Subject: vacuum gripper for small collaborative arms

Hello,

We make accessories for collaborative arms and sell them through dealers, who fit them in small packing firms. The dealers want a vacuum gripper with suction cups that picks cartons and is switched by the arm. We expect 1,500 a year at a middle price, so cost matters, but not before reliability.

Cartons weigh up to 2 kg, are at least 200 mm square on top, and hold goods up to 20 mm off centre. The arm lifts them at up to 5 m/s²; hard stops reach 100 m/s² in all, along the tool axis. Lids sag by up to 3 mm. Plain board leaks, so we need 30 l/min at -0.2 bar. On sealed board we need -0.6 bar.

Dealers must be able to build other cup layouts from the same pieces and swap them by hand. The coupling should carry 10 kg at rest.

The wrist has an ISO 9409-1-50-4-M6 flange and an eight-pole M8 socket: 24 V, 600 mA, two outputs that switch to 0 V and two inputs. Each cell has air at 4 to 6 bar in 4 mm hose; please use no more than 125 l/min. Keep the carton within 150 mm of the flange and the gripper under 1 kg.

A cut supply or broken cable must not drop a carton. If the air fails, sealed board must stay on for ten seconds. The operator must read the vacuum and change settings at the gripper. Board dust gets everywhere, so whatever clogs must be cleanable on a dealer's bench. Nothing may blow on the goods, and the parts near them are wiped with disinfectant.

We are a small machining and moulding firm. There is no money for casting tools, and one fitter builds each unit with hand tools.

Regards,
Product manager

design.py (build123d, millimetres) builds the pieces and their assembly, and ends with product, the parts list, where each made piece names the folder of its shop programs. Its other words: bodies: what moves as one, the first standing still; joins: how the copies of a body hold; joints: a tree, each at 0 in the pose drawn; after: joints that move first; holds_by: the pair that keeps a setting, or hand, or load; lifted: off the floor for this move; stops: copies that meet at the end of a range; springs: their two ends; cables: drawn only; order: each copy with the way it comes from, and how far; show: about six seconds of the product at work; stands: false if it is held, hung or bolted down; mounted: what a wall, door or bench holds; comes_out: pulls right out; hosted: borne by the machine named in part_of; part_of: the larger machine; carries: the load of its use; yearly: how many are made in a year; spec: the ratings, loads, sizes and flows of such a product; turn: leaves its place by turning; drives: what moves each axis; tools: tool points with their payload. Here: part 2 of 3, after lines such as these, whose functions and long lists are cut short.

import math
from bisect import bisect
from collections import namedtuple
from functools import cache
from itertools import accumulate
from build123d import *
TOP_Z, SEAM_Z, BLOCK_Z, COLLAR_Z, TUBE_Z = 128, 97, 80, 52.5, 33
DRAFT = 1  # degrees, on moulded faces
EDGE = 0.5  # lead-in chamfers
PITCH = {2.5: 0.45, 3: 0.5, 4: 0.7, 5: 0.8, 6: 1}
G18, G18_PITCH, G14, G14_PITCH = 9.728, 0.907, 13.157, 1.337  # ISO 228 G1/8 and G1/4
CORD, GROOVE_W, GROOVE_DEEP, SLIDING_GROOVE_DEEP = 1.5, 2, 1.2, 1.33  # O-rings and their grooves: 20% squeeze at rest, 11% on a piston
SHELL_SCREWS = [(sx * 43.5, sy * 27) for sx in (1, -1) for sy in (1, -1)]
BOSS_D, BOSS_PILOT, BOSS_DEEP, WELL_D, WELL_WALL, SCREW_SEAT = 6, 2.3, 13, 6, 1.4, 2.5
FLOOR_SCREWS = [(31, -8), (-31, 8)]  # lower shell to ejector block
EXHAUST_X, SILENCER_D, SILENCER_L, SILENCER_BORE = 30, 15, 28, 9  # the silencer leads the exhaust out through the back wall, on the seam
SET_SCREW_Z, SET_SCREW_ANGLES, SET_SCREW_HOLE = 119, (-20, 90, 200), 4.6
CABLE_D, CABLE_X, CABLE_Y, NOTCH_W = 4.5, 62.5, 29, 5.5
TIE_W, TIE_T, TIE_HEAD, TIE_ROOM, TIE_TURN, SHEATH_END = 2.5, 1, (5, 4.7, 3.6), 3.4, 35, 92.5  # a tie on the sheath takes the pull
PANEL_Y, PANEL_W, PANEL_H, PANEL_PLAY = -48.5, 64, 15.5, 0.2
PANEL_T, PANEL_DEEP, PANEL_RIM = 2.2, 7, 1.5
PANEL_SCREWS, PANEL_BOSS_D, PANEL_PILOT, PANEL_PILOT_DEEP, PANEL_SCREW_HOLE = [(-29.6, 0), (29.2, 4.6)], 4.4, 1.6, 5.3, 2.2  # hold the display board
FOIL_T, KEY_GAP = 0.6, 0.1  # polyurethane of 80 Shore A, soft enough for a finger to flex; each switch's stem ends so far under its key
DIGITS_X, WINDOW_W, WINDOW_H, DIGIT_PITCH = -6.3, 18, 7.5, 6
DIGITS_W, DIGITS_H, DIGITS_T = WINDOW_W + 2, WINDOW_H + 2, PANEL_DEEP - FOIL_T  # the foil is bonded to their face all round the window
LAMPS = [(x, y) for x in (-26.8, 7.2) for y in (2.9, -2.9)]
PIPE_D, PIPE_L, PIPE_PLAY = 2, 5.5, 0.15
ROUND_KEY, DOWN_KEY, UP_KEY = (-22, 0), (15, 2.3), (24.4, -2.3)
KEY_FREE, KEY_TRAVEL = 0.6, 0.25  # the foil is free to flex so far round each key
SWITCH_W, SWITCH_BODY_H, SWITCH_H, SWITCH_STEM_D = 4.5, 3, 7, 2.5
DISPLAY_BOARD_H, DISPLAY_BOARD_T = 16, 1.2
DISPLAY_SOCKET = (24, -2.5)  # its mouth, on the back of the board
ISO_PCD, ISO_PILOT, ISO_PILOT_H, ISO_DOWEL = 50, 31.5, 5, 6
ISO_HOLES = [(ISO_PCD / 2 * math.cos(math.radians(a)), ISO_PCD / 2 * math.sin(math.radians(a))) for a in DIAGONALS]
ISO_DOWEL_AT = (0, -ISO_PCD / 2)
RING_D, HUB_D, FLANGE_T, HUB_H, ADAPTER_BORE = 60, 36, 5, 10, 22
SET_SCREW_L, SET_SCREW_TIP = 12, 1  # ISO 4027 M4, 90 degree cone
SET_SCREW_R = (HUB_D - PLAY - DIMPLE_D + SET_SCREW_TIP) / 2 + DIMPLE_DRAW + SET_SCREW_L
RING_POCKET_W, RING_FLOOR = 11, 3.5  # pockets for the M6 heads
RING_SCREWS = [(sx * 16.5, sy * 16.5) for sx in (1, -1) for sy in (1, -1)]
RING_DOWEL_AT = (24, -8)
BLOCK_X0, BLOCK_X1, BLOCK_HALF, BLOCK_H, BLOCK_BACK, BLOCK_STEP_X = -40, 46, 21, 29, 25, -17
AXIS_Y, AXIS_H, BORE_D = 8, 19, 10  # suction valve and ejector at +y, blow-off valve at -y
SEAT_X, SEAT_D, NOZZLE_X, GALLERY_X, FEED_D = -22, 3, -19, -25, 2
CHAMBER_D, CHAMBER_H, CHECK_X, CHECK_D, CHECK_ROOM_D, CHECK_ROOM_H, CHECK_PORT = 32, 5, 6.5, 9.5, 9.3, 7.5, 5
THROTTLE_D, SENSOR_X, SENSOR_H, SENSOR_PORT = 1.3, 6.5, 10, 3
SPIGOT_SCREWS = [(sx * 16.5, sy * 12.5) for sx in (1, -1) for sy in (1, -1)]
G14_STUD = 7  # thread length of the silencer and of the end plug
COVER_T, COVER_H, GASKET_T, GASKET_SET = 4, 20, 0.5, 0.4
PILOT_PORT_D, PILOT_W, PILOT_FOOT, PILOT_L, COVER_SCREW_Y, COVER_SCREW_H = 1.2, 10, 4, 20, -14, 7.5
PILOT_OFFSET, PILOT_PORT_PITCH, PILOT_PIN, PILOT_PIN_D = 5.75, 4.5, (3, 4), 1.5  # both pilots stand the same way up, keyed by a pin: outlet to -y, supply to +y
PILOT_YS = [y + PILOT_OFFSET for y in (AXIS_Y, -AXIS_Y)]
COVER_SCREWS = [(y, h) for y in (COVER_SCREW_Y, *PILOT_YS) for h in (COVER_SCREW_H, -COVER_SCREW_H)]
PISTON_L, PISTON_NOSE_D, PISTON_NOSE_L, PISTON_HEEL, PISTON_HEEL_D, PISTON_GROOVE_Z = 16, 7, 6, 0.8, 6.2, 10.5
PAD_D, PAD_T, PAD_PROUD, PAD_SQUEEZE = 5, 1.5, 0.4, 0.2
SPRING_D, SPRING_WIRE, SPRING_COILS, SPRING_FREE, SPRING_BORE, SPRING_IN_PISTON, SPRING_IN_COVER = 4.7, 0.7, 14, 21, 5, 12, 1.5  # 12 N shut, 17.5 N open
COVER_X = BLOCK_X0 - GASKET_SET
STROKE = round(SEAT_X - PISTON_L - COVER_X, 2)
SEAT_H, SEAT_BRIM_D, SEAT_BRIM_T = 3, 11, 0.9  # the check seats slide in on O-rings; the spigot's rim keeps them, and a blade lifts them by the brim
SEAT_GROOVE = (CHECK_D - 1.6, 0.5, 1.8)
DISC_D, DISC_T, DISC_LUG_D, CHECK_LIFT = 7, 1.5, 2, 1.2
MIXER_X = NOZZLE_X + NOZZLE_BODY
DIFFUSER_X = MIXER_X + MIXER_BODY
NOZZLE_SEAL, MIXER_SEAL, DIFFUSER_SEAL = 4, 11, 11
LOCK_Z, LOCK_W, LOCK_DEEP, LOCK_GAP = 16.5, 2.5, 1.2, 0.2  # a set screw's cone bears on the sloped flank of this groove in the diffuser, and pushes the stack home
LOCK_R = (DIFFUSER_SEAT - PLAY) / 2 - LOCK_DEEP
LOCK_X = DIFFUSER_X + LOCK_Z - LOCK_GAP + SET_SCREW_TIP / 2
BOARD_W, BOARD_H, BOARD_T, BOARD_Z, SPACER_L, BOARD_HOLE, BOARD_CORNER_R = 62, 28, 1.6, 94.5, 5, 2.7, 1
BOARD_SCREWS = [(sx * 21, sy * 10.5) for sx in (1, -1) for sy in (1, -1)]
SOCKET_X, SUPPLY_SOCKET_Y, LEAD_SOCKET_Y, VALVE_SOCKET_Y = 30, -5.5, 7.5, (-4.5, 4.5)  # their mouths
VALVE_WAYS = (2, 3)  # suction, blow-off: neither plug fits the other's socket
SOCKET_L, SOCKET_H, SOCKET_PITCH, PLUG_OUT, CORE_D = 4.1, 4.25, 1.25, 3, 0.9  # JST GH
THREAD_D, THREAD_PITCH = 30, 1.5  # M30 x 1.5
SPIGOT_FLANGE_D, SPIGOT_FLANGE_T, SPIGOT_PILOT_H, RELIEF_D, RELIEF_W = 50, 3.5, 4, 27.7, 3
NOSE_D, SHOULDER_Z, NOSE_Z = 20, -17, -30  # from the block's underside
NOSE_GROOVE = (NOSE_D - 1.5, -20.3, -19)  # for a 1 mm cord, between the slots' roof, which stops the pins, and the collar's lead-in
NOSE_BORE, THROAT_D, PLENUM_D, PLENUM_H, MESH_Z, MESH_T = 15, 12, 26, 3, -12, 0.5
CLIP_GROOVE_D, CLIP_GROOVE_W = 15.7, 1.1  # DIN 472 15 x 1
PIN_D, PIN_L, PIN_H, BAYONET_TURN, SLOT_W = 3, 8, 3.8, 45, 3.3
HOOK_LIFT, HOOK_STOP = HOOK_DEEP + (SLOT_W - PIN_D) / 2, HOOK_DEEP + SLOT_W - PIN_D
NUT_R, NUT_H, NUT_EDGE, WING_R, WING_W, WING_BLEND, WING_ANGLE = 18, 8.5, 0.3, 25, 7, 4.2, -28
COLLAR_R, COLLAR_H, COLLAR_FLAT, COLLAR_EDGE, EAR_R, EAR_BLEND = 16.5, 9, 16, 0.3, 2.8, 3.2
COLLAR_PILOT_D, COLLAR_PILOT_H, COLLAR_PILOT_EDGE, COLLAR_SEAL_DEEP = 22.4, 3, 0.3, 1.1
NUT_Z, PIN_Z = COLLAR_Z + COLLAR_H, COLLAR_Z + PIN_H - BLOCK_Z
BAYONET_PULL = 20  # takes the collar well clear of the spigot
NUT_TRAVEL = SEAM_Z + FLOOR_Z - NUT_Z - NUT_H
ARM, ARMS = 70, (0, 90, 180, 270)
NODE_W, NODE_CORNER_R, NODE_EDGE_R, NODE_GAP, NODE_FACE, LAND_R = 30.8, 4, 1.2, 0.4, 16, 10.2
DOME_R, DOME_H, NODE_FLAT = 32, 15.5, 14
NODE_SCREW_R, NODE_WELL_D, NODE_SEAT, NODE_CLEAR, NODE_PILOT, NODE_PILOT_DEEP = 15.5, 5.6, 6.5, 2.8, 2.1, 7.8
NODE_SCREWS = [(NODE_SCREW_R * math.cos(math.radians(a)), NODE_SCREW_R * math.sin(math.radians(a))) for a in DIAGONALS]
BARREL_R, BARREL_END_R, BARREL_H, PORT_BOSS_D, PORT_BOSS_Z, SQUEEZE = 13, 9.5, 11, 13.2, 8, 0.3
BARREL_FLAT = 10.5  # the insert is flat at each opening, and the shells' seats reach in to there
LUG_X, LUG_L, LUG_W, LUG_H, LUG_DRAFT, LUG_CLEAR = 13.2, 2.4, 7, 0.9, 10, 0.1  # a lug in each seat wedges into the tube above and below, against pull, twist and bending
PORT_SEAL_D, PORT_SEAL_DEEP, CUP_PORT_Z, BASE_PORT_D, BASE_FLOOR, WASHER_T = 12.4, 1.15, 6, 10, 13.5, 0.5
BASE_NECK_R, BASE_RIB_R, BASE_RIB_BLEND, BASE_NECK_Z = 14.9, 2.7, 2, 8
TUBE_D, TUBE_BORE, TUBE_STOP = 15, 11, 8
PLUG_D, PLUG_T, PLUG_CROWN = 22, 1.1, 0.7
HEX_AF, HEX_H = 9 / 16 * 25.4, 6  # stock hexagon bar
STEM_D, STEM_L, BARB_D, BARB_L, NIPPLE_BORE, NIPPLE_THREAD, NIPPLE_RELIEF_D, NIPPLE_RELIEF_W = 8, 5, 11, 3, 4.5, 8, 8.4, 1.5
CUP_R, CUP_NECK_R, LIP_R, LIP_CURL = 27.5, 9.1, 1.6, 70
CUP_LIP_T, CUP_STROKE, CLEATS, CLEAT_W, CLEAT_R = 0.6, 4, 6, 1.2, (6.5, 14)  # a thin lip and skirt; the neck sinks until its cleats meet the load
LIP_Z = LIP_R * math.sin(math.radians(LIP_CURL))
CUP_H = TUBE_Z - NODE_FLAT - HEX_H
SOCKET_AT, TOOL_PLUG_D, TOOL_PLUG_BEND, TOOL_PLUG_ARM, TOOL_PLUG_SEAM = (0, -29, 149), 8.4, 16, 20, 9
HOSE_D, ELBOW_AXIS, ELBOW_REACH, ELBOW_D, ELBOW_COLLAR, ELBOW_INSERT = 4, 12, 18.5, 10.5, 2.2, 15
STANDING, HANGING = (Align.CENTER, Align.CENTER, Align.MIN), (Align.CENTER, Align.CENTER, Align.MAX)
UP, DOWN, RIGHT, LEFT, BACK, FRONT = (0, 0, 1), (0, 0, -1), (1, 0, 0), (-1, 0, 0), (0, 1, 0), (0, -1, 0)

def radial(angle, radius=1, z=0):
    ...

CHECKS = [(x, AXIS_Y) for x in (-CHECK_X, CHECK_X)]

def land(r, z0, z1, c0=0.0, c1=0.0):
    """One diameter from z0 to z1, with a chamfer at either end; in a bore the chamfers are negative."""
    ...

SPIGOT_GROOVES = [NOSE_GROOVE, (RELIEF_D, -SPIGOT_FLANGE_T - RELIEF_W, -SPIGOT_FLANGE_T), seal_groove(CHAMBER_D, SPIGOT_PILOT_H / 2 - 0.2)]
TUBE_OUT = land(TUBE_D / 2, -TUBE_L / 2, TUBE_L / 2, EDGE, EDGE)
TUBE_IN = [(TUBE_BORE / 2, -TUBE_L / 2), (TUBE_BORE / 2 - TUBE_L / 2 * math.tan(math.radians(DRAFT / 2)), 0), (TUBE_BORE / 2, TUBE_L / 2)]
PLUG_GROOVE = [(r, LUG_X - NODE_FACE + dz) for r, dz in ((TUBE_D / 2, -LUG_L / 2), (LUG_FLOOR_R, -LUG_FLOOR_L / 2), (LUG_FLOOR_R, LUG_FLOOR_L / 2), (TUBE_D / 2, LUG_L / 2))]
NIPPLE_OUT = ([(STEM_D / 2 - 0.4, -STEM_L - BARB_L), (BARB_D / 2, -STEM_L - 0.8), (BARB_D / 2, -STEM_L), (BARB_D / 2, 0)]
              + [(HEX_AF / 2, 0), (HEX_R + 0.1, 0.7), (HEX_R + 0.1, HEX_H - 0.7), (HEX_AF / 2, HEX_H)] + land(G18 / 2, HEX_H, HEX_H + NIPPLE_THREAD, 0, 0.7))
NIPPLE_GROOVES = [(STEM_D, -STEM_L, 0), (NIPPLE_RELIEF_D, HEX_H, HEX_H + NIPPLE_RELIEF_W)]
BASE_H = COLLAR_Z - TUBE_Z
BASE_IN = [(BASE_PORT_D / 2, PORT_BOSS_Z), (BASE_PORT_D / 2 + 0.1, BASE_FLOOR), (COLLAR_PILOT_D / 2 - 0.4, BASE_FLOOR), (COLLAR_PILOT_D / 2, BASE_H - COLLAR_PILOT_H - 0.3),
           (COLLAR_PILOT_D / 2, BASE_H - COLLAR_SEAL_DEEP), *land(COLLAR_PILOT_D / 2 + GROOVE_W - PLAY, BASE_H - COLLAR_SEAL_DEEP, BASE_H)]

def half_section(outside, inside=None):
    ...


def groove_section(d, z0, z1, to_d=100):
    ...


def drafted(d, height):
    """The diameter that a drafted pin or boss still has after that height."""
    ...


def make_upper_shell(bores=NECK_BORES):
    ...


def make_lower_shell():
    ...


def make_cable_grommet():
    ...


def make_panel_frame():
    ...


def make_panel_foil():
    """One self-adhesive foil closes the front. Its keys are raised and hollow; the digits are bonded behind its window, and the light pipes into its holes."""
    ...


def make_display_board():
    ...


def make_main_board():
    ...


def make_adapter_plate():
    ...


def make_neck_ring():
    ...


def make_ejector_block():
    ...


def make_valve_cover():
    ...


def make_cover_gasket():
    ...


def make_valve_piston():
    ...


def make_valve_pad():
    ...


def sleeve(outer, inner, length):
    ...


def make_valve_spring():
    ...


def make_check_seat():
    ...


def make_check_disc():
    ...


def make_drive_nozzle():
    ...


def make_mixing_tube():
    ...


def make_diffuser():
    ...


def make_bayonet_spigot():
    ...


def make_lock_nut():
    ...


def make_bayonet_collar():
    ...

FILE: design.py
@cache
def node_body():
    """Half a node, solid: a domed square with a round land on each face."""
    with BuildPart() as lands:
        for turn in ((90, 0, 0), (0, 90, 0)):
            Cylinder(LAND_R, 3 * NODE_FACE, rotation=turn)
        with BuildSketch(Plane.XY.offset(NODE_GAP / 2)):
            Rectangle(2 * NODE_FACE, 2 * NODE_FACE)
        extrude(amount=DOME_H, taper=DRAFT, mode=Mode.INTERSECT)
    with BuildPart() as body:
        with BuildSketch(Plane.XY.offset(NODE_GAP / 2)):
            RectangleRounded(NODE_W, NODE_W, NODE_CORNER_R)
        extrude(amount=DOME_H + 1, taper=DRAFT)
        with Locations((0, 0, DOME_H - DOME_R)):
            Sphere(DOME_R, rotation=(0, 90, 0), mode=Mode.INTERSECT)
        fillet(body.faces().filter_by(GeomType.SPHERE).sort_by(SortBy.AREA)[-1].outer_wire().edges(), NODE_EDGE_R)
        add(lands.part)
    return body.part


def barrel_section(grow=0.0):
    with BuildSketch(Plane.XZ) as section:
        with BuildLine():
            r, h = BARREL_END_R + grow / 2, BARREL_H + grow
            ThreePointArc((r, -h), (BARREL_R + grow, 0), (r, h))
            Polyline((r, h), (0, h), (0, -h), (r, -h))
        make_face()
    return section.sketch


def barrel(grow=0.0):
    with BuildPart() as solid:
        revolve(barrel_section(grow).rotate(Axis.Z, 45))
        with BuildSketch():
            Rectangle(2 * (BARREL_FLAT + grow), 2 * (BARREL_FLAT + grow))
        extrude(amount=BARREL_H + 1, both=True, taper=DRAFT, mode=Mode.INTERSECT)
    return solid.part


@cache
def lug(high):
    """A wedge across the crown of a tube that lies along x; it reaches so far under the tube's surface."""
    over = 0.5
    grow = 2 * over * math.tan(math.radians(LUG_DRAFT))
    with BuildPart() as wedge:
        with BuildSketch(Plane.XY.offset(TUBE_D / 2 + over)):
            Rectangle(LUG_L + grow, LUG_W + grow)
        extrude(amount=-4 * high, taper=LUG_DRAFT)
        Cylinder(TUBE_D / 2 - high, 2 * LUG_L, rotation=(0, 90, 0), mode=Mode.SUBTRACT)
    return wedge.part


@cache
def node_room():
    """The room for the sealing insert, and the seats of the four tubes with their lugs."""
    with BuildPart() as room:
        add(barrel())
        for turn in ((90, 0, 0), (0, 90, 0)):
            Cylinder(TUBE_D / 2, 2 * NODE_FACE + 4, rotation=turn)
        with PolarLocations(LUG_X, len(ARMS)):
            add(lug(LUG_H), mode=Mode.SUBTRACT)
    return room.part


@cache
def node_wells():
    with BuildPart() as wells:
        with Locations(*[(*p, NODE_SEAT) for p in NODE_SCREWS]):
            Cone(NODE_WELL_D / 2 - 0.15, NODE_WELL_D / 2 + 0.05, DOME_H - NODE_SEAT, align=STANDING)
            Cone(NODE_CLEAR / 2 - 0.06, NODE_CLEAR / 2 + 0.06, NODE_SEAT - NODE_GAP / 2, align=HANGING)
    return wells.part


def port_boss(z=PORT_BOSS_Z):
    """Reaches into the insert, which seals round it."""
    r = drafted(PORT_BOSS_D, BARREL_H - z) / 2
    return half_section([(r - 0.4, z), (r, z + 0.6), (PORT_BOSS_D / 2, BARREL_H + 0.5)])


def blind_hollow(deeper=0.0):
    """Makes a ring of a boss that has no port."""
    r = BASE_PORT_D / 2
    return half_section([(r + 0.15, PORT_BOSS_Z), (r, BARREL_H), *[(r - 1.7, BARREL_H + deeper)] * bool(deeper)])


def make_node_top():
    with BuildPart() as shell:
        add(node_body())
        add(node_room(), mode=Mode.SUBTRACT)
        revolve(port_boss())
        revolve(blind_hollow(1.5), mode=Mode.SUBTRACT)  # keeps the dome's wall even
        with Locations(*NODE_SCREWS):
            Cone(NODE_PILOT / 2 + 0.05, NODE_PILOT / 2 - 0.05, NODE_PILOT_DEEP, align=STANDING, mode=Mode.SUBTRACT)
    return shell.part


@cache
def node_underside():
    with BuildPart() as shell:
        add(node_body())
        split(bisect_by=Plane.XY.offset(NODE_FLAT), keep=Keep.BOTTOM)
        add([node_room(), node_wells()], mode=Mode.SUBTRACT)
    return shell.part


def make_base_node_bottom():
    with BuildPart() as shell:
        add(node_underside())
        revolve(port_boss())
        revolve(blind_hollow(), mode=Mode.SUBTRACT)
    return shell.part


def make_node_bottom(port=(G18, G18)):
    with BuildPart() as shell:
        add(node_underside())
        revolve(port_boss(CUP_PORT_Z))
        revolve(half_section([(port[0] / 2, CUP_PORT_Z), (port[1] / 2, NODE_FLAT)]), mode=Mode.SUBTRACT)  # cup port, G1/8 female
        with Locations((0, 0, NODE_FLAT)):  # the seat of its O-ring
            Cylinder(PORT_SEAL_D / 2, PORT_SEAL_DEEP, align=HANGING, mode=Mode.SUBTRACT)
    return shell.part


def make_base_node_top():
    with BuildPart() as shell:
        add(node_body())
        with BuildSketch(Plane.XY.offset(BASE_H)) as neck:
            Circle(BASE_NECK_R)
            with Locations(*NODE_SCREWS):
                Circle(BASE_RIB_R)
            fillet([v for v in neck.vertices() if abs(Vector(v).length - BASE_NECK_R) < 1e-3 and abs(v.Y) > 1e-3], BASE_RIB_BLEND)
        extrude(amount=BASE_NECK_Z - BASE_H, taper=-DRAFT)
        add(node_room(), mode=Mode.SUBTRACT)
        revolve(port_boss())
        revolve(half_section(BASE_IN), mode=Mode.SUBTRACT)
        with Locations(*NODE_SCREWS):
            Cone(NODE_CLEAR / 2 + 0.18, NODE_CLEAR / 2, BASE_H, align=STANDING, mode=Mode.SUBTRACT)
    return shell.part


def make_sealing_insert():
    with BuildPart() as insert:
        add(barrel(SQUEEZE))
        Cylinder(PORT_BOSS_D / 2 - SQUEEZE, 3 * BARREL_H, mode=Mode.SUBTRACT)
        for turn in ARMS:
            with Locations(Plane((0, 0, 0), z_dir=radial(turn))):
                Cylinder(TUBE_BORE / 2, NODE_FACE, align=STANDING, mode=Mode.SUBTRACT)
                with Locations((0, 0, TUBE_STOP)):
                    Cylinder(TUBE_D / 2 - SQUEEZE, NODE_FACE, align=STANDING, mode=Mode.SUBTRACT)
    return insert.part


def make_frame_tube():
    with BuildPart() as tube:
        revolve(half_section(TUBE_OUT, TUBE_IN).rotate(Axis.Y, 90), Axis.X)
        with Locations(*[Pos(side * (ARM / 2 - LUG_X), 0) * Rot(turn, 0, 0) for side in (1, -1) for turn in (0, 180)]):
            add(lug(LUG_H + LUG_CLEAR), mode=Mode.SUBTRACT)  # pockets for the nodes' lugs
    return tube.part


def make_node_plug():
    shank = NODE_FACE - TUBE_STOP
    with BuildPart() as plug:
        with BuildSketch(Plane.XZ):
            with BuildLine():
                rim, tip = (PLUG_D / 2 - 0.05, PLUG_T), drafted(TUBE_D, 0.6 * (LUG_X - TUBE_STOP)) / 2
                Polyline((0, PLUG_T + PLUG_CROWN), (0, -0.4), (TUBE_BORE / 2 - 0.2, -0.4), (TUBE_BORE / 2, -shank), (tip - EDGE, -shank), (tip, EDGE - shank), *PLUG_GROOVE, (TUBE_D / 2, 0), (PLUG_D / 2, 0), rim)
                TangentArc((0, PLUG_T + PLUG_CROWN), rim, tangent=(1, 0))
            make_face()
        revolve()
    return plug.part


def make_cup_nipple():
    with BuildPart() as nipple:
        revolve(half_section(NIPPLE_OUT, land(NIPPLE_BORE / 2, NIPPLE_OUT[0][1], NIPPLE_OUT[-1][1])))
        for groove in NIPPLE_GROOVES:
            revolve(groove_section(*groove), mode=Mode.SUBTRACT)
        with BuildSketch():
            RegularPolygon(HEX_AF / 2, 6, major_radius=False)
        extrude(amount=3 * HEX_H, both=True, mode=Mode.INTERSECT)
    return nipple.part


def make_suction_cup():
    """Free, as it leaves the mould: a thin skirt that ends in a curled lip."""
    neck, ledge = STEM_D / 2 - 0.15, CUP_H - STEM_L
    with BuildPart() as cup:
        with BuildSketch(Plane.XZ):
            with BuildLine():
                lip, inner = (CenterArc((CUP_R - LIP_R, LIP_Z), r, -LIP_CURL, LIP_CURL + 87) for r in (LIP_R, LIP_R - CUP_LIP_T))
                Line(lip @ 0, inner @ 0)
                flare = Spline(lip @ 1, (18.5, 4.2), (14.2, 6), (CUP_NECK_R + 0.1, 9.5), tangents=[lip % 1, (-0.03, 1)])
                Line(flare @ 1, (CUP_NECK_R, CUP_H - 0.8))
                RadiusArc((CUP_NECK_R, CUP_H - 0.8), (CUP_NECK_R - 0.8, CUP_H), -0.8)
                Polyline((CUP_NECK_R - 0.8, CUP_H), (neck - 0.05, CUP_H), (neck + 0.05, ledge), (BARB_D / 2 + 0.1, ledge), ceiling := (BARB_D / 2 + 0.4, CUP_STROKE + 1.5))
                Spline(inner @ 1, (18.5, 3.1), (13.5, 4.5), ceiling, tangents=[inner % 1, (-1, 0.1)])
            make_face()
        revolve()
        with BuildSketch(Plane.XY.offset(CUP_STROKE)):  # cleats keep the air's way open when the cup lies flat
            with PolarLocations(sum(CLEAT_R) / 2, CLEATS, start_angle=30):
                SlotOverall(CLEAT_R[1] - CLEAT_R[0], CLEAT_W)
        extrude(amount=1.8)
    return cup.part


# ---- bought pieces
def cap_screw(d, length):
    head, key_size = {2.5: (4.5, 2), 4: (7, 3), 6: (10, 5)}[d]
    with BuildPart() as screw:
        revolve(half_section(land(d / 2, -length, 0, 0.12 * d) + land(head / 2, 0, d, 0, 0.1 * d)))
        with BuildSketch(Plane.XY.offset(d)):
            RegularPolygon(key_size / 2, 6, major_radius=False)
        extrude(amount=-0.55 * d, mode=Mode.SUBTRACT)
    return screw.part


def pan_screw(d, length, head, height, pointed=False):
    tip = [(0.1 * d, -length), (d / 2, 0.8 * d - length), (d / 2, 0)] if pointed else land(d / 2, -length, 0, 0.12 * d)
    with BuildPart() as screw:
        revolve(half_section(tip + land(head / 2, 0, height)))
        fillet(screw.edges().group_by(Axis.Z)[-1], 0.5 * height)
        with BuildSketch(Plane.XY.offset(height)):
            Rectangle(0.55 * head, 0.13 * head)
            Rectangle(0.13 * head, 0.55 * head)
        extrude(amount=-0.6 * height, mode=Mode.SUBTRACT)
    return screw.part


def make_spigot_screw():
    with BuildPart() as screw:
        revolve(half_section(land(1.5, -10, -1.86, 0.3) + [(3.36, 0)]))
        with BuildSketch():
            RegularPolygon(1, 6, major_radius=False)
        extrude(amount=-1.3, mode=Mode.SUBTRACT)
    return screw.part


def make_set_screw():
    with BuildPart() as screw:
        revolve(half_section(land(2, -SET_SCREW_L, 0, 2 - SET_SCREW_TIP / 2)))
        with BuildSketch():
            RegularPolygon(1, 6, major_radius=False)
        extrude(amount=-2.5, mode=Mode.SUBTRACT)
    return screw.part


def dowel(d, length):
    with BuildPart() as pin:
        revolve(half_section(land(d / 2, 0, length, 0.1 * d, 0.1 * d)))
    return pin.part


def o_ring(bore, cord=CORD):
    with BuildPart() as ring:
        Torus((bore + cord) / 2, cord / 2)
    return ring.part


def make_inlet_mesh():
    with BuildPart() as mesh:
        with BuildSketch():
            Circle(NOSE_BORE / 2 - 0.1)
            with Locations(*[p for p in GridLocations(1.8, 1.8, 7, 7).locations if p.position.length < THROAT_D / 2 - 0.5]):
                Rectangle(1.4, 1.4, mode=Mode.SUBTRACT)
        extrude(amount=MESH_T)
    return mesh.part


def make_mesh_circlip():
    outer = CLIP_GROOVE_D / 2
    with BuildPart() as ring:
        with BuildSketch():
            Circle(outer)
            with Locations((0, -0.4)):
                Circle(outer - 1.6, mode=Mode.SUBTRACT)
            with Locations((3.2, -5), (-3.2, -5)):
                Circle(1.8)
                Circle(0.85, mode=Mode.SUBTRACT)
            Rectangle(3, outer + 1, align=(Align.CENTER, Align.MAX), mode=Mode.SUBTRACT)
        extrude(amount=1)
    return ring.part


def make_pilot_valve():
    with BuildPart() as valve:
        Box(PILOT_W, COVER_H, PILOT_FOOT, align=STANDING)
        with BuildSketch():
            RectangleRounded(PILOT_W, PILOT_W, 1)
        extrude(amount=PILOT_L)
        with Locations((0, COVER_SCREW_H), (0, -COVER_SCREW_H)):
            Cylinder(2.7 / 2, PILOT_FOOT, align=STANDING, mode=Mode.SUBTRACT)
        with GridLocations(PILOT_PORT_PITCH, 0, 2, 1):  # outlet and supply
            Cylinder(PILOT_PORT_D / 2, 2, align=STANDING, mode=Mode.SUBTRACT)
        with Locations((0, 0, PILOT_L)):  # it vents through the coil's end
            Cylinder(PILOT_PORT_D / 2, 2, align=HANGING, mode=Mode.SUBTRACT)
        with Locations(PILOT_PIN):
            Cylinder(PILOT_PIN_D / 2, 1, align=HANGING)
    return valve.part


def make_silencer():
    """A closed tube with a porous liner and an open end, which dust passes; a key in that end unscrews it from outside."""
    with BuildPart() as silencer:
        revolve(half_section(land(G14 / 2, -G14_STUD, 0, 0.9) + land(SILENCER_D / 2, 0, SILENCER_L, 0, EDGE), land(SILENCER_BORE / 2, -G14_STUD, SILENCER_L)))
        with BuildSketch(Plane.XY.offset(SILENCER_L)):
            RegularPolygon(5, 6, major_radius=False)
        extrude(amount=-5, mode=Mode.SUBTRACT)
    return silencer.part


def make_end_plug():
    with BuildPart() as blank:
        revolve(half_section(land(G14 / 2, -G14_STUD, 0, 0.9) + land(8.5, 0, 3, 0, EDGE)))
        with BuildSketch(Plane.XY.offset(3)):
            RegularPolygon(3, 6, major_radius=False)
        extrude(amount=-5, mode=Mode.SUBTRACT)
    return blank.part


def make_air_elbow_stud():
    with BuildPart() as stud:
        revolve(half_section(land(2.5, -4, 0, 0.5) + land(2.25, 0, 8)))
        with BuildSketch():
            RegularPolygon(4, 6, major_radius=False)
        extrude(amount=4)
        Cylinder(1.25, 20, mode=Mode.SUBTRACT)
    return stud.part


def elbow_outlet(x):
    return Location((x, 0, ELBOW_AXIS), (0, 90, 0))


def make_air_elbow_body():
    with BuildPart() as body:
        with Locations((0, 0, 4.1)):
            Cylinder(ELBOW_D / 2, ELBOW_AXIS - 4.1, align=STANDING)
        with Locations(elbow_outlet(0)):
            Cylinder(ELBOW_D / 2, ELBOW_REACH - ELBOW_COLLAR, align=STANDING)
            Sphere(ELBOW_D / 2)
        chamfer(body.faces().sort_by(Axis.X)[-1].edges(), 0.6)
        with Locations((0, 0, 4)):
            Cylinder(2.3, 4.1, align=STANDING, mode=Mode.SUBTRACT)
            Cylinder(1.25, ELBOW_AXIS - 4, align=STANDING, mode=Mode.SUBTRACT)
        for r, x in ((1.25, 0), (HOSE_D / 2 + 0.1, ELBOW_REACH - ELBOW_INSERT), (HOSE_D / 2 + 1, ELBOW_REACH - ELBOW_COLLAR - 6)):
            with Locations(elbow_outlet(x)):
                Cylinder(r, ELBOW_REACH, align=STANDING, mode=Mode.SUBTRACT)
    return body.part


def make_air_elbow_collar():
    with BuildPart() as collar:
        with Locations(elbow_outlet(ELBOW_REACH)):
            Cylinder(HOSE_D / 2 + 0.95, ELBOW_COLLAR + 4.5, align=HANGING)
            Cylinder(HOSE_D / 2 + 2, ELBOW_COLLAR / 2, align=HANGING)
            chamfer(collar.faces().sort_by(Axis.X)[-1].edges(), 0.3)
            Cylinder(HOSE_D / 2 + 0.1, ELBOW_INSERT, mode=Mode.SUBTRACT)
    return collar.part


def make_cable_tie():
    """Drawn closed round the sheath, its tail cut off."""
    r, (_, wide, high) = CABLE_D / 2, TIE_HEAD
    with BuildPart() as tie:
        with Locations((-r - TIE_T / 2, -r - high / 2)):
            Box(TIE_HEAD[0], high, wide)
            fillet(tie.edges().filter_by(Axis.Y), 1)
        with BuildSketch():
            Circle(r + TIE_T)
            Rectangle(r + TIE_T, r + TIE_T, align=Align.MAX)
            Circle(r, mode=Mode.SUBTRACT)
            Rectangle(r, r, align=Align.MAX, mode=Mode.SUBTRACT)
        extrude(amount=TIE_W / 2, both=True)
    return tie.part


def make_vacuum_sensor():
    with BuildPart() as sensor:
        Box(7, 7, SPACER_L - 0.2, align=STANDING)
        revolve(half_section(land(SENSOR_PORT / 2, 1, 10, 0, 0.4)))
        with Locations((0, 0, 10)):
            Cylinder(0.6, 7, align=HANGING, mode=Mode.SUBTRACT)
    return sensor.part


def make_led_digits():
    with BuildPart() as digits:
        Box(DIGITS_W, DIGITS_H, DIGITS_T, align=STANDING)
        with BuildSketch(Plane.XY.offset(DIGITS_T)):
            with GridLocations(DIGIT_PITCH, 0, 3, 1):
                with GridLocations(0, 2.5, 1, 3):
                    Rectangle(1.9, 0.6)
                with GridLocations(2.9, 2.5, 2, 2):
                    Rectangle(0.6, 2)
        extrude(amount=-0.2, mode=Mode.SUBTRACT)
    return digits.part


def make_key_switch_body():
    with BuildPart() as body:
        Box(SWITCH_W, SWITCH_W, SWITCH_BODY_H, align=STANDING)
        with Locations((0, 0, 1 - KEY_TRAVEL)):
            Cylinder(SWITCH_STEM_D / 2 + 0.05, SWITCH_H, align=STANDING, mode=Mode.SUBTRACT)
    return body.part


def make_key_switch_button():
    with BuildPart() as button:
        with Locations((0, 0, SWITCH_H)):
            Cylinder(SWITCH_STEM_D / 2, SWITCH_H - 1, align=HANGING)
    return button.part


def socket(ways):
    """Side entry; the mouth is at x = 0 and faces +x, the board at z = 0."""
    width = (ways - 1) * SOCKET_PITCH
    with BuildPart() as shroud:
        Box(SOCKET_L, width + 4.5, SOCKET_H, align=(Align.MAX, Align.CENTER, Align.MIN))
        with Locations((0, 0, SOCKET_H / 2)):
            Box(SOCKET_L - 1, width + 2.6, 2.6, align=(Align.MAX, Align.CENTER, Align.CENTER), mode=Mode.SUBTRACT)
            with Locations((0, width / 2, 1.3)):  # keyway
                Box(SOCKET_L - 1, 1, 0.8, align=(Align.MAX, Align.CENTER, Align.CENTER), mode=Mode.SUBTRACT)
    return shroud.part


def plug(ways):
    width = (ways - 1) * SOCKET_PITCH
    with BuildPart() as housing:
        with Locations((PLUG_OUT, 0, SOCKET_H / 2)):
            Box(PLUG_OUT + SOCKET_L - 1, width + 2.6, 2.65, align=(Align.MAX, Align.CENTER, Align.CENTER))
            with Locations((0, width / 2, 1.3)):
                Box(PLUG_OUT + SOCKET_L - 1, 0.9, 0.7, align=(Align.MAX, Align.CENTER, Align.CENTER))
    return housing.part


def make_tool_plug_body():
    """Angled M8 plug: z from the socket's face outward, the cable leaves along +x."""
    r = TOOL_PLUG_D / 2
    with BuildPart() as body:
        with Locations((0, 0, 6)):
            Cylinder(r, TOOL_PLUG_BEND - 6, align=STANDING)
        with Locations(Location((-r, 0, TOOL_PLUG_BEND), (0, 90, 0))):
            with BuildPart(mode=Mode.PRIVATE) as arm:
                Cylinder(r + 0.05, TOOL_PLUG_ARM + r, align=STANDING)
                fillet(arm.edges().filter_by(GeomType.CIRCLE), 1.5)
                revolve(groove_section(TOOL_PLUG_D - 0.3, r + TOOL_PLUG_SEAM, r + TOOL_PLUG_SEAM + 0.3), mode=Mode.SUBTRACT)  # where the cable's sleeve begins
            add(arm.part)
        Cylinder(2.7, 6, align=STANDING)
    return body.part


def make_tool_plug_nut():
    with BuildPart() as nut:
        revolve(half_section(land(4.7, 0, 6, EDGE, EDGE), land(4, 0, 4.5) + land(2.7, 4.5, 6)))  # M8 x 1
        with PolarLocations(4.9, 18):
            Cylinder(0.45, 6, align=STANDING, mode=Mode.SUBTRACT)
    return nut.part


# ---- where things stand
def at(origin, z_dir=UP, x_dir=None):
    return Plane(origin, x_dir=x_dir or (RIGHT if abs(z_dir[2]) == 1 or z_dir[0] == 0 else UP), z_dir=z_dir).location


AXIS_Z, RING_Z = BLOCK_Z + AXIS_H, BLOCK_Z + BLOCK_H
SEAM, BLOCK = Pos(0, 0, SEAM_Z), Pos(0, 0, BLOCK_Z)
PANEL = at((0, PANEL_Y, SEAM_Z), FRONT)
PANEL_BOARD = PANEL * Pos(0, 0, -PANEL_DEEP)  # the front of the display board
KEYS = [Pos(*p) for p in (ROUND_KEY, DOWN_KEY, UP_KEY)]
BOARD = at((0, -BLOCK_HALF - SPACER_L, BOARD_Z), FRONT)
SUPPLY_SOCKET = BOARD * Pos(SOCKET_X, SUPPLY_SOCKET_Y, BOARD_T)
VALVE_SOCKETS = [BOARD * Location((-SOCKET_X, y, BOARD_T), 180) for y in VALVE_SOCKET_Y]
LEAD_SOCKETS = [BOARD * Pos(SOCKET_X, LEAD_SOCKET_Y, BOARD_T), PANEL_BOARD * Pos(*DISPLAY_SOCKET, -DISPLAY_BOARD_T) * Rot(180, 0, 0)]
VALVES = [at((SEAT_X, y, AXIS_Z), LEFT) for y in (AXIS_Y, -AXIS_Y)]
COVER = at((COVER_X, 0, AXIS_Z), RIGHT, BACK)
COVER_OUT = COVER * Pos(0, 0, -COVER_T) * Rot(180, 0, 0)
STAGES = [at((x, AXIS_Y, AXIS_Z), RIGHT) for x in (NOZZLE_X, MIXER_X, DIFFUSER_X)]
ELBOW = at((GALLERY_X, BLOCK_BACK, AXIS_Z), BACK, UP)
SPIGOT = BLOCK * Rot(0, 0, BAYONET_TURN / 2)
EXHAUST = at((EXHAUST_X, BLOCK_HALF, SEAM_Z), BACK)
FLIP = Rot(180, 0, 0)
BASE = Pos(0, 0, TUBE_Z)
NODES = [Rot(0, 0, a) * Pos(ARM, 0, TUBE_Z) for a in ARMS]
TOOL_PLUG = at(SOCKET_AT, FRONT, LEFT)

if __name__ == "__main__":
    node_top, node_bottom, insert, tube, node_plug, nipple, cup = make_node_top(), make_node_bottom(), make_sealing_insert(), make_frame_tube(), make_node_plug(), make_cup_nipple(), make_suction_cup()
    piston, pad, spring, seat, disc, pilot = make_valve_piston(), make_valve_pad(), make_valve_spring(), make_check_seat(), make_check_disc(), make_pilot_valve()
    pin, node_screw = dowel(PIN_D, PIN_L), pan_screw(2.5, 13, 4.8, 2.1, True)
    assembly = Compound(children=[
        BLOCK * make_ejector_block(),  # Ejector block-1
        SEAM * make_upper_shell(),  # Upper shell-1
        SEAM * make_lower_shell(),  # Lower shell-1
        *[at((*p, SEAM_Z - SCREW_SEAT), DOWN) * pan_screw(2.9, 13, 5.5, 2.4, True) for p in SHELL_SCREWS],  # Shell screw
        *[at((*p, BLOCK_Z - SCREW_SEAT), DOWN) * pan_screw(3, 10, 5.6, 2.4) for p in FLOOR_SCREWS],  # Floor screw
        Pos(CABLE_X, CABLE_Y, SEAM_Z - SQUEEZE / 2) * make_cable_grommet(),  # Cable grommet-1
        Location((CABLE_X, CABLE_Y, SEAM_Z - SQUEEZE / 2 - TIE_HEAD[1] / 2), TIE_TURN) * make_cable_tie(),  # Cable tie-1
        TOOL_PLUG * make_tool_plug_body(),  # Tool plug body-1
        TOOL_PLUG * make_tool_plug_nut(),  # Tool plug nut-1
        PANEL * make_panel_frame(),  # Panel frame-1
        PANEL * Pos(0, 0, -FOIL_T) * make_panel_foil(),  # Panel foil-1
        *[PANEL * Pos(*p, -PIPE_L) * dowel(PIPE_D, PIPE_L) for p in LAMPS],  # Light pipe
        PANEL_BOARD * Pos(0, 0, -DISPLAY_BOARD_T) * make_display_board(),  # Display board-1
        *[PANEL_BOARD * Pos(*p, -DISPLAY_BOARD_T) * FLIP * pan_screw(2, 6, 3.8, 1.6, True) for p in PANEL_SCREWS],  # Panel screw
        PANEL_BOARD * Pos(DIGITS_X, 0) * make_led_digits(),  # LED digits-1
        *[PANEL_BOARD * k * make_key_switch_body() for k in KEYS],  # Key switch body
        *[PANEL_BOARD * k * make_key_switch_button() for k in KEYS],  # Key switch button
        BOARD * make_main_board(),  # Main board-1

        *[BOARD * Pos(*p, -SPACER_L) * sleeve(5, 2.7, SPACER_L) for p in BOARD_SCREWS],  # Board spacer
        *[BOARD * Pos(*p, BOARD_T) * cap_screw(2.5, 12) for p in BOARD_SCREWS],  # Board screw
        at((SENSOR_X, -BLOCK_HALF - SPACER_L, BLOCK_Z + SENSOR_H), BACK) * make_vacuum_sensor(),  # Vacuum sensor-1
        at((SENSOR_X, 0.7 - BLOCK_HALF, BLOCK_Z + SENSOR_H), BACK) * o_ring(SENSOR_PORT, 1),  # Sensor O-ring-1
        SUPPLY_SOCKET * socket(8),  # Supply socket-1
        SUPPLY_SOCKET * plug(8),  # Supply plug-1
        VALVE_SOCKETS[0] * socket(VALVE_WAYS[0]),  # Valve socket-1
        VALVE_SOCKETS[0] * plug(VALVE_WAYS[0]),  # Valve plug-1
        VALVE_SOCKETS[1] * socket(VALVE_WAYS[1]),  # Blow-off socket-1
        VALVE_SOCKETS[1] * plug(VALVE_WAYS[1]),  # Blow-off plug-1
        *[s * socket(4) for s in LEAD_SOCKETS],  # Display socket
        *[s * plug(4) for s in LEAD_SOCKETS],  # Display plug
        Pos(0, 0, TOP_Z) * make_adapter_plate(),  # Adapter plate-1
        Pos(*ISO_DOWEL_AT, TOP_Z - FLANGE_T - 4) * dowel(ISO_DOWEL, 14),  # Flange dowel-1
        *[at((*p, TOP_Z - FLANGE_T), DOWN) * cap_screw(6, 12) for p in ISO_HOLES],  # Flange screw
        Pos(0, 0, RING_Z) * make_neck_ring(),  # Neck ring-1
        Pos(*RING_DOWEL_AT, RING_Z - PIN_L / 2) * pin,  # Ring dowel-1
        *[Pos(*p, RING_Z + RING_FLOOR) * cap_screw(4, 10) for p in RING_SCREWS],  # Ring screw
        *[at(radial(a, SET_SCREW_R, SET_SCREW_Z), radial(a)) * make_set_screw() for a in SET_SCREW_ANGLES],  # Set screw
        *[v * piston for v in VALVES],  # Valve piston
        *[v * Pos(0, 0, -PAD_SQUEEZE) * pad for v in VALVES],  # Valve pad
        *[v * Pos(0, 0, PISTON_GROOVE_Z) * o_ring(7) for v in VALVES],  # Piston O-ring
        *[v * Pos(0, 0, PISTON_L - SPRING_IN_PISTON) * spring for v in VALVES],  # Valve spring
        COVER * Pos(0, 0, (GASKET_SET - GASKET_T) / 2) * make_cover_gasket(),  # Cover gasket-1
        COVER * make_valve_cover(),  # Valve cover-1
        *[COVER_OUT * Pos(y, h) * cap_screw(2.5, 10) for y, h in COVER_SCREWS if y == COVER_SCREW_Y],  # Cover screw
        COVER_OUT * Pos(PILOT_YS[0], 0) * pilot,  # Suction pilot valve-1
        COVER_OUT * Pos(PILOT_YS[1], 0) * pilot,  # Pilot valve-1
        *[COVER_OUT * Pos(y, h, PILOT_FOOT) * cap_screw(2.5, 14) for y, h in COVER_SCREWS if y in PILOT_YS],  # Pilot screw
        ELBOW * make_air_elbow_stud(),  # Air elbow stud-1
        ELBOW * make_air_elbow_body(),  # Air elbow body-1
        ELBOW * make_air_elbow_collar(),  # Air elbow collar-1
        STAGES[0] * make_drive_nozzle(),  # Drive nozzle-1
        STAGES[1] * make_mixing_tube(),  # Mixing tube-1
        STAGES[2] * make_diffuser(),  # Diffuser-1
        STAGES[0] * Pos(0, 0, NOZZLE_SEAL) * o_ring(6.5),  # Drive nozzle O-ring-1
        STAGES[1] * Pos(0, 0, MIXER_SEAL) * o_ring(7.5),  # Mixing tube O-ring-1
        STAGES[2] * Pos(0, 0, DIFFUSER_SEAL) * o_ring(8.5),  # Diffuser O-ring-1
        at((LOCK_X, AXIS_Y, AXIS_Z - LOCK_R - LOCK_GAP - SET_SCREW_L), DOWN) * make_set_screw(),  # Diffuser screw-1
        at((BLOCK_X1, AXIS_Y, AXIS_Z), RIGHT) * make_end_plug(),  # End plug-1
        EXHAUST * make_silencer(),  # Silencer-1
        *[BLOCK * Pos(*p, CHAMBER_H) * seat for p in CHECKS],  # Check seat
        *[BLOCK * Pos(*p, CHAMBER_H + sum(SEAT_GROOVE[1:]) / 2) * o_ring(7.5, 1) for p in CHECKS],  # Seat O-ring
        *[BLOCK * Pos(*p, CHAMBER_H + SEAT_H) * disc for p in CHECKS],  # Check disc
        SPIGOT * make_bayonet_spigot(),  # Bayonet spigot-1
        *[BLOCK * Pos(*p, -SPIGOT_FLANGE_T) * FLIP * make_spigot_screw() for p in SPIGOT_SCREWS],  # Spigot screw
        SPIGOT * Pos(0, 0, SPIGOT_GROOVES[2][1] + GROOVE_W / 2) * o_ring(29.5),  # Chamber O-ring-1
        SPIGOT * Pos(0, 0, sum(NOSE_GROOVE[1:]) / 2) * o_ring(18, 1),  # Bayonet O-ring-1
        SPIGOT * Pos(0, 0, MESH_Z - MESH_T) * make_inlet_mesh(),  # Inlet mesh-1
        SPIGOT * Pos(0, 0, MESH_Z - MESH_T - 1) * make_mesh_circlip(),  # Mesh circlip-1
        Location((0, 0, NUT_Z), WING_ANGLE - 90) * make_lock_nut(),  # Lock nut-1
        Pos(0, 0, COLLAR_Z) * make_bayonet_collar(),  # Bayonet collar-1
        *[at(radial(a, COLLAR_FLAT - 0.3 - PIN_L, COLLAR_Z + PIN_H), radial(a)) * pin for a in (0, 180)],  # Bayonet pin
        Pos(0, 0, COLLAR_Z - COLLAR_SEAL_DEEP / 2) * o_ring(23),  # Collar O-ring-1
        BASE * make_base_node_top(),  # Base node top-1
        BASE * FLIP * make_base_node_bottom(),  # Base node bottom-1
        *[BASE * FLIP * Pos(*p, NODE_SEAT) * sleeve(5, 2.7, WASHER_T) for p in NODE_SCREWS],  # Base washer
        *[BASE * FLIP * Pos(*p, NODE_SEAT + WASHER_T) * cap_screw(2.5, 30) for p in NODE_SCREWS],  # Base screw
        *[n * node_top for n in NODES],  # Node top
        *[n * FLIP * node_bottom for n in NODES],  # Node bottom
        *[n * FLIP * Pos(*p, NODE_SEAT) * node_screw for n in NODES for p in NODE_SCREWS],  # Node screw
        *[n * insert for n in NODES + [BASE]],  # Sealing insert
        *[Rot(0, 0, a) * Pos(ARM / 2, 0, TUBE_Z) * tube for a in ARMS],  # Frame tube
        *[n * at(radial(a, NODE_FACE), radial(a), UP) * node_plug for n in NODES for a in (0, 90, 270)],  # Node plug
        *[n * Pos(0, 0, CUP_H - TUBE_Z) * nipple for n in NODES],  # Cup nipple
        *[n * Pos(0, 0, PORT_SEAL_DEEP / 2 - NODE_FLAT) * o_ring(9.5) for n in NODES],  # Nipple O-ring
        *[n * Pos(0, 0, -TUBE_Z) * cup for n in NODES],  # Suction cup
    ])


def copies(name, *numbers):
    return [f"{name}-{n}" for n in numbers or (1,)]


def put(names, way=None, travel=20, **more):
    return {"put": names, **({"from": list(way), "travel": travel} if way else {}), **more}


def group(name, steps, way, travel, **more):
    return [{"group": name, "steps": steps}, put([f"@{name}"], way, travel, **more)]


def made(folder, material, finish, **more):
    return {"folder": folder, "material": material, "finish": finish, **more}


def bought(name, material, finish, grams, **more):
    return {"bought": name, "material": material, "finish": finish, "grams": grams, **more}


def thread(male, d, pitch, z0, z1):
    return [{"male": male, "d": d, "pitch": pitch, "from": [0, 0, z0], "to": [0, 0, z1]}]


def route(d, finish, *points):
    return {"d": d, "finish": finish, "through": [["generator", list(p), list(Vector(way).normalized())] for p, way in points]}


def pin_end(place, ways, pin):
    """Where a core leaves its plug."""
    return (place * Pos(PLUG_OUT, (pin - (ways + 1) / 2) * SOCKET_PITCH, SOCKET_H / 2)).position


def supply_core(angle, pin, colour):
    """One of the tool cable's cores, from the end of the sheath round the block's end to the supply plug."""
    out, up, _ = radial(angle, 1.2)
    return route(CORE_D, colour, ((CABLE_X + out, CABLE_Y - up, SHEATH_END), DOWN), ((CABLE_X - 0.5 + out, CABLE_Y - 6.5, 88 + up), (-0.1, -1, 0)), ((59 + out, -22, 88.5 + up), (-0.15, -1, 0)),
                 ((47, -35 - out, 88.5 + up), (-1, 0.2, 0)), (pin_end(SUPPLY_SOCKET, 8, pin), LEFT))


def pilot_core(n, k, colour):
    """n: 0 from the suction pilot to J2, 1 from the blow-off pilot to J3. k: 0 the switched core, 1 the 24 V."""
    x, y, z = PILOT_LEADS[n]
    x, lift = x + 2.5 * k, k * SOCKET_PITCH
    between = ([((x, y - 5, 90.3), FRONT), ((-56 + 2.5 * k, -22, 92.5 + lift), (0.3, -1, 0.25)), ((-44, -33, 97.5 + lift), (1, -0.1, 0.2))] if n
               else [((x, y - 7, 87.3), FRONT), ((-56 + 2.5 * k, -22, 87.8), (0.3, -1, 0.05)), ((-44, -33.5, 88.8 + lift), RIGHT)])
    return route(CORE_D, colour, ((x, y, z), DOWN), *between, (pin_end(VALVE_SOCKETS[n], VALVE_WAYS[n], 2 - k), RIGHT))


def display_core(pin, colour):
    """Pin to pin, with half a twist in its loop. The lead is about 60 long, so that it is plugged in while the panel is held above the housing."""
    start, end = (pin_end(place, 4, pin) for place in LEAD_SOCKETS)
    return route(CORE_D, colour, (start, RIGHT), ((44, -33, start.Z - 0.5), (1, 0, -0.1)), ((52, -31, start.Z - 1.5), (1, 0.1, -0.15)),
                 ((54.5 + 1.2 * pin, -35, (start.Z + end.Z) / 2), (0, -1, (end.Z - start.Z) / 15)), ((51, -39, end.Z), LEFT), ((40, end.Y, end.Z), LEFT), (end, LEFT))


def node_steps(n):
    """A cup node is closed round its insert, plugs and tube; then nipple and cup go on."""
    arm = ARMS[n - 1]
    core = [put(copies("Sealing insert", n)), *[put(copies("Node plug", 3 * n - 2 + k), radial(arm + a), 15) for k, a in enumerate((0, 90, 270))]]
    return [*group(f"insert {n}", core, radial(arm), 15), put(copies("Node top", n), UP), put(copies("Node bottom", n), DOWN), put(copies("Node screw", *range(4 * n - 3, 4 * n + 1)), DOWN),
            *group(f"nipple {n}", [put(copies("Cup nipple", n)), put(copies("Nipple O-ring", n), UP, 12)], DOWN, 15), put(copies("Suction cup", n), DOWN, 15)]


FOUR = (1, 2, 3, 4)
WHITE, NODE_WHITE, ALU, BRASS = "#f1f1ee plastic", "#f4f5f0 plastic", "aluminium 6061-T6", "brass C360"
ELBOW_NAME = "push-in elbow M5, 4 mm tube, swivelling, 10 bar"
SWITCH_NAME = "tactile switch 4.5 x 4.5 x 7, surface mount, sprung, 1.6 N"
SET_SCREW = bought("set screw ISO 4027 M4 x 12, cone point, hexagon socket 2", "steel", "blackened steel", 0.9, threads=thread(True, 4, PITCH[4], 0, 2 - SET_SCREW_TIP / 2 - SET_SCREW_L))
KEY_NAMES = ("menu key", "down key", "up key")
VALVE_NAMES, CHECK_NAMES = ("suction valve", "blow-off valve"), ("first check valve", "second check valve")
FRAME = (["Bayonet collar-1", "Collar O-ring-1", "Base node top-1", "Base node bottom-1", "Sealing insert-5"] + copies("Bayonet pin", 1, 2) + copies("Node screw", *range(1, 17)) + copies("Node plug", *range(1, 13))
         + [c for name in ("Base washer", "Base screw", "Node top", "Node bottom", "Sealing insert", "Frame tube", "Cup nipple", "Nipple O-ring", "Suction cup") for c in copies(name, *FOUR)])
PILOT_LEADS = [(COVER_X - COVER_T - PILOT_L + 4, y, AXIS_Z - PILOT_W / 2) for y in PILOT_YS]

product = {
    "name": "Cobot vacuum gripper with ejector and four-cup tube frame",
    "yearly": 1500,
    "part_of": "collaborative robot arm",
    "stands": False,
    "mounted": ["Adapter plate-1", "Tool plug body-1", "Tool plug nut-1", *copies("Flange screw", *FOUR)],
    "pieces": {
        "Upper shell": made("upper_shell", "PC-ABS", WHITE),
        "Lower shell": made("lower_shell", "PC-ABS", WHITE),
        "Cable grommet": made("cable_grommet", "rubber EPDM", "black rubber"),
        "Panel frame": made("panel_frame", "PC-ABS", WHITE),
        "Panel foil": made("panel_foil", "TPU", "#d3d6de plastic"),
        "Display board": made("display_board", "FR4", "green"),
        "Main board": made("main_board", "FR4", "green"),
        "Adapter plate": made("adapter_plate", ALU, "anodised aluminium"),
        "Neck ring": made("neck_ring", ALU, "anodised aluminium"),
        "Ejector block": made("ejector_block", ALU, "anodised aluminium"),
        "Valve cover": made("valve_cover", ALU, "anodised aluminium"),
        "Cover gasket": made("cover_gasket", "rubber NBR", "black rubber"),
        "Valve piston": made("valve_piston", BRASS, "brass"),
        "Valve pad": made("valve_pad", "rubber NBR", "black rubber"),
        "Valve spring": made("valve_spring", "stainless steel 304", "stainless steel"),
        "Drive nozzle": made("drive_nozzle", BRASS, "brass"),
        "Mixing tube": made("mixing_tube", BRASS, "brass"),
        "Diffuser": made("diffuser", BRASS, "brass"),
        "Check seat": made("check_seat", BRASS, "brass"),
        "Check disc": made("check_disc", "rubber NBR", "black rubber"),
        "Bayonet spigot": made("bayonet_spigot", ALU, "#6c6e76 anodised aluminium", threads=thread(True, THREAD_D, THREAD_PITCH, SHOULDER_Z, -SPIGOT_FLANGE_T - RELIEF_W)),
        "Lock nut": made("lock_nut", ALU, "#98a09e anodised aluminium", threads=thread(False, THREAD_D, THREAD_PITCH, 0, NUT_H)),
        "Bayonet collar": made("bayonet_collar", ALU, "nickel"),
        "Base node top": made("base_node_top", "PPSU", NODE_WHITE),
        "Base node bottom": made("base_node_bottom", "PPSU", NODE_WHITE),
        "Node top": made("node_top", "PPSU", NODE_WHITE),
        "Node bottom": made("node_bottom", "PPSU", NODE_WHITE, threads=thread(False, G18, G18_PITCH, CUP_PORT_Z, NODE_FLAT - PORT_SEAL_DEEP)),
        "Sealing insert": made("sealing_insert", "silicone", "#1f3a9a plastic"),
        "Frame tube": made("frame_tube", "PPSU", "#ececf0 plastic"),
        "Node plug": made("node_plug", "PPSU", NODE_WHITE),
        "Cup nipple": made("cup_nipple", ALU, "aluminium", threads=thread(True, G18, G18_PITCH, HEX_H + NIPPLE_RELIEF_W, HEX_H + NIPPLE_THREAD)),
        "Suction cup": made("suction_cup", "TPU", "#1fa57c plastic"),
        "Suction pilot valve": bought("10 mm pilot solenoid valve 3/2, shut at rest, 24 V DC 1 W, 8 bar, flange mounted with seal and leads", "PBT-GF30", "black plastic", 10),
        "Pilot valve": bought("10 mm pilot solenoid valve 3/2, open at rest, 24 V DC 1 W, 8 bar, flange mounted with seal and leads", "PBT-GF30", "black plastic", 10),
        "Silencer": bought("through-flow silencer G1/4, 15 x 28, open end with hexagon socket 10", "pom", "black plastic", 4, threads=thread(True, G14, G14_PITCH, 0, -G14_STUD)),
        "End plug": bought("blanking plug G1/4 x 7 with captive seal, hexagon socket 6", "brass", "nickel", 12, threads=thread(True, G14, G14_PITCH, 0, -G14_STUD)),
        "Air elbow stud": bought(ELBOW_NAME, "brass", "nickel", 2.5, threads=thread(True, 5, PITCH[5], 0, -4)),
        "Air elbow body": bought(ELBOW_NAME, "pbt", "black plastic", 2.6),
        "Air elbow collar": bought(ELBOW_NAME, "pom", "blue plastic", 0.14),
        "Cable tie": bought("cable tie 2.5 x 100, nylon, 80 N", "pa66", "black plastic", 0.3, flexible=True),
        "Inlet mesh": bought("filter mesh disc 14.8 x 0.5, stainless steel, 0.2 mm weave", "stainless steel 304", "stainless steel", 0.3),
        "Mesh circlip": bought("bore circlip DIN 472 15 x 1, groove 15.7 x 1.1", "spring steel", "blackened spring steel", 0.5, flexible=True),
        "Vacuum sensor": bought("piezoresistive vacuum sensor 0 to -1 bar, 5 V, I2C, 3 mm port", "PPS-GF40", "black plastic", 0.4),
        "LED digits": bought("LED display, three seven-segment digits 0.2 inch, red, 2 V 5 mA", "PC", "#e0243c plastic", 1.4),
        "Light pipe": bought("round light pipe 2 x 5.5", "PC", "#ffb03a plastic", 0.02),
        "Key switch body": bought(SWITCH_NAME, "pa6", "black plastic", 0.12),
        "Key switch button": bought(SWITCH_NAME, "pom", "grey plastic", 0.04),
        "Supply socket": bought("socket JST GH, 8 ways, side entry, 1 A", "pa6", "ivory plastic", 0.3),
        "Supply plug": bought("plug JST GH, 8 ways, 1 A", "pbt", "white plastic", 0.2),
        "Valve socket": bought("socket JST GH, 2 ways, side entry, 1 A", "pa6", "ivory plastic", 0.1),
        "Valve plug": bought("plug JST GH, 2 ways, 1 A", "pbt", "white plastic", 0.1),
        "Blow-off socket": bought("socket JST GH, 3 ways, side entry, 1 A", "pa6", "ivory plastic", 0.15),
        "Blow-off plug": bought("plug JST GH, 3 ways, 1 A", "pbt", "white plastic", 0.1),
        "Display socket": bought("socket JST GH, 4 ways, side entry, 1 A", "pa6", "ivory plastic", 0.2),
        "Display plug": bought("plug JST GH, 4 ways, 1 A", "pbt", "white plastic", 0.1),
        "Tool plug body": bought("circular cable plug M8 A, 8 sockets, angled, moulded on, 30 V, 1.5 A", "TPU", "#4cc796 plastic", 4),
        "Tool plug nut": bought("circular cable plug M8 A, 8 sockets, angled, moulded on, 30 V, 1.5 A", "brass", "nickel", 1.5),
        "Board spacer": bought("round spacer M2.5 x 5, bore 2.7, outside 5, nylon", "pa6", "natural white nylon", 0.08),
        "Base washer": bought("plain washer ISO 7092 M2.5, 2.7 x 5 x 0.5", "stainless steel 304", "stainless steel", 0.06),
        "Shell screw": {"bought": "TAPPING 2.9x13"},
        "Panel screw": {"bought": "TAPPING 2x6"},
        "Node screw": {"bought": "TAPPING 2.5x13", "finish": "stainless steel"},
        # the metric screws are bought with a nylon locking patch, which is not drawn
        "Floor screw": {"bought": "ISO7045 M3x10"},
        "Spigot screw": {"bought": "ISO10642 M3x10"},
        "Board screw": {"bought": "ISO4762 M2.5x12"},
        "Cover screw": {"bought": "ISO4762 M2.5x10"},
        "Pilot screw": {"bought": "ISO4762 M2.5x14"},
        "Base screw": {"bought": "ISO4762 M2.5x30", "finish": "stainless steel"},
        "Ring screw": {"bought": "ISO4762 M4x10"},
        "Flange screw": {"bought": "ISO4762 M6x12", "hosted": True},
        "Set screw": SET_SCREW,  # 0.6 N m
        "Diffuser screw": SET_SCREW,  # 0.2 N m
        "Flange dowel": {"bought": "ISO2338 6x14"},
        "Ring dowel": {"bought": "ISO2338 3x8"},
        "Bayonet pin": {"bought": "ISO2338 3x8"},
        # the O-rings are fitted with silicone grease, and the pistons' grooves are packed with it
        "Piston O-ring": {"bought": "ORING 7x1.5"},
        "Seat O-ring": {"bought": "ORING 7.5x1"},
        "Drive nozzle O-ring": {"bought": "ORING 6.5x1.5"},
        "Mixing tube O-ring": {"bought": "ORING 7.5x1.5"},
        "Diffuser O-ring": {"bought": "ORING 8.5x1.5"},
        "Sensor O-ring": {"bought": "ORING 3x1"},
        "Chamber O-ring": {"bought": "ORING 29.5x1.5"},
        "Bayonet O-ring": {"bought": "ORING 18x1"},
        "Collar O-ring": {"bought": "ORING 23x1.5"},
        "Nipple O-ring": {"bought": "ORING 9.5x1.5"},
    },
    "bodies": {
        "generator": ["Ejector block-1"],
        **{name: [f"Valve piston-{n}", f"Valve pad-{n}", f"Piston O-ring-{n}"] for n, name in enumerate(VALVE_NAMES, 1)},
        **{name: [f"Check disc-{n}"] for n, name in enumerate(CHECK_NAMES, 1)},
        **{name: [f"Key switch button-{n}"] for n, name in enumerate(KEY_NAMES, 1)},
        "lock nut": ["Lock nut-1"],
        "frame": FRAME,
    },
    "joins": [
        ["Flange dowel-1", "Adapter plate-1", "press"], ["Ring dowel-1", "Ejector block-1", "press"],
        *[[c, "Bayonet collar-1", "press"] for c in copies("Bayonet pin", 1, 2)],
        *[[f"Valve pad-{n}", f"Valve piston-{n}", "glue"] for n in (1, 2)],
        ["Panel foil-1", "Panel frame-1", "glue"], ["Panel foil-1", "LED digits-1", "glue"],
        *[[c, "Panel frame-1", "glue"] for c in copies("Light pipe", *FOUR)],
        *[[c, "Display board-1", "solder"] for c in ["LED digits-1", "Display socket-2", *copies("Key switch body", 1, 2, 3)]],
        *[[c, "Main board-1", "solder"] for c in ["Vacuum sensor-1", "Supply socket-1", "Display socket-1", "Valve socket-1", "Blow-off socket-1"]],
        *[[f"{name} plug-{n}", f"{name} socket-{n}", "press"] for name, n in (("Supply", 1), ("Valve", 1), ("Blow-off", 1), ("Display", 1), ("Display", 2))],
        *[[f"Frame tube-{n}", f"{node} {half}-{k}", "clamp"] for n in FOUR for node, k in (("Node", n), ("Base node", 1)) for half in ("top", "bottom")],
        *[[f"Node plug-{3 * n - k}", f"Node {half}-{n}", "clamp"] for n in FOUR for k in range(3) for half in ("top", "bottom")],
        *[[f"Suction cup-{n}", f"Cup nipple-{n}", "snap"] for n in FOUR],
    ],
    "joints": [
        *[{"name": name, "type": "slide", "on": "generator", "moves": name, "at": list(v.position), "axis": LEFT, "range": [0, STROKE]} for name, v in zip(VALVE_NAMES, VALVES)],
        *[{"name": name, "type": "slide", "on": "generator", "moves": name, "at": [*p, BLOCK_Z + CHAMBER_H + SEAT_H], "axis": UP, "range": [0, CHECK_LIFT], "holds_by": "load"} for name, p in zip(CHECK_NAMES, CHECKS)],
        *[{"name": name, "type": "slide", "on": "generator", "moves": name, "at": list((PANEL * k).position), "axis": BACK, "range": [0, KEY_TRAVEL]} for name, k in zip(KEY_NAMES, KEYS)],
        {"name": "lock nut", "type": "screw", "on": "generator", "moves": "lock nut", "at": [0, 0, NUT_Z], "axis": UP, "pitch": THREAD_PITCH, "range": [0, 360 * NUT_TRAVEL / THREAD_PITCH], "holds_by": ["Lock nut-1", "Bayonet collar-1"]},
        # to change the frame: back the nut off one turn, lift the pins out of their notches, turn, and pull down
        {"name": "bayonet", "type": "turn-slide", "on": "generator", "moves": "frame", "at": [0, 0, COLLAR_Z + PIN_H], "axis": DOWN, "range": {"turn": [-BAYONET_TURN, 0], "slide": [-HOOK_STOP, BAYONET_PULL]},
         "after": {"lock nut": 360, "bayonet.slide": -HOOK_LIFT, "bayonet.turn": -BAYONET_TURN}, "comes_out": True, "lifted": True, "holds_by": ["Lock nut-1", "Bayonet collar-1"]},
    ],
    "stops": [
        *[{"joint": name, "at": to, "between": pair} for n, name in enumerate(VALVE_NAMES, 1) for to, pair in ((0, [f"Valve pad-{n}", "Ejector block-1"]), (STROKE, [f"Valve piston-{n}", "Valve cover-1"]))],
        *[{"joint": name, "at": to, "between": [f"Check disc-{n}", other]} for n, name in enumerate(CHECK_NAMES, 1) for to, other in ((0, f"Check seat-{n}"), (CHECK_LIFT, "Ejector block-1"))],
        *[{"joint": name, "at": KEY_TRAVEL, "between": [f"Key switch button-{n}", f"Key switch body-{n}"]} for n, name in enumerate(KEY_NAMES, 1)],
        {"joint": "lock nut", "at": 0, "between": ["Lock nut-1", "Bayonet collar-1"]},
        {"joint": "lock nut", "at": 360 * NUT_TRAVEL / THREAD_PITCH, "between": ["Lock nut-1", "Lower shell-1"]},
        *[{"joint": f"bayonet.{way}", "at": to, "between": ["Bayonet pin-1", "Bayonet spigot-1"]} for way, to in (("turn", 0), ("turn", -BAYONET_TURN), ("slide", -HOOK_STOP))],
    ],
    "springs": [{"copy": f"Valve spring-{n}", "from": [name, list((v * Pos(0, 0, PISTON_L - SPRING_IN_PISTON)).position)], "to": ["generator", [COVER_X - SPRING_IN_COVER, v.position.Y, AXIS_Z]]}
                for n, (name, v) in enumerate(zip(VALVE_NAMES, VALVES), 1)],
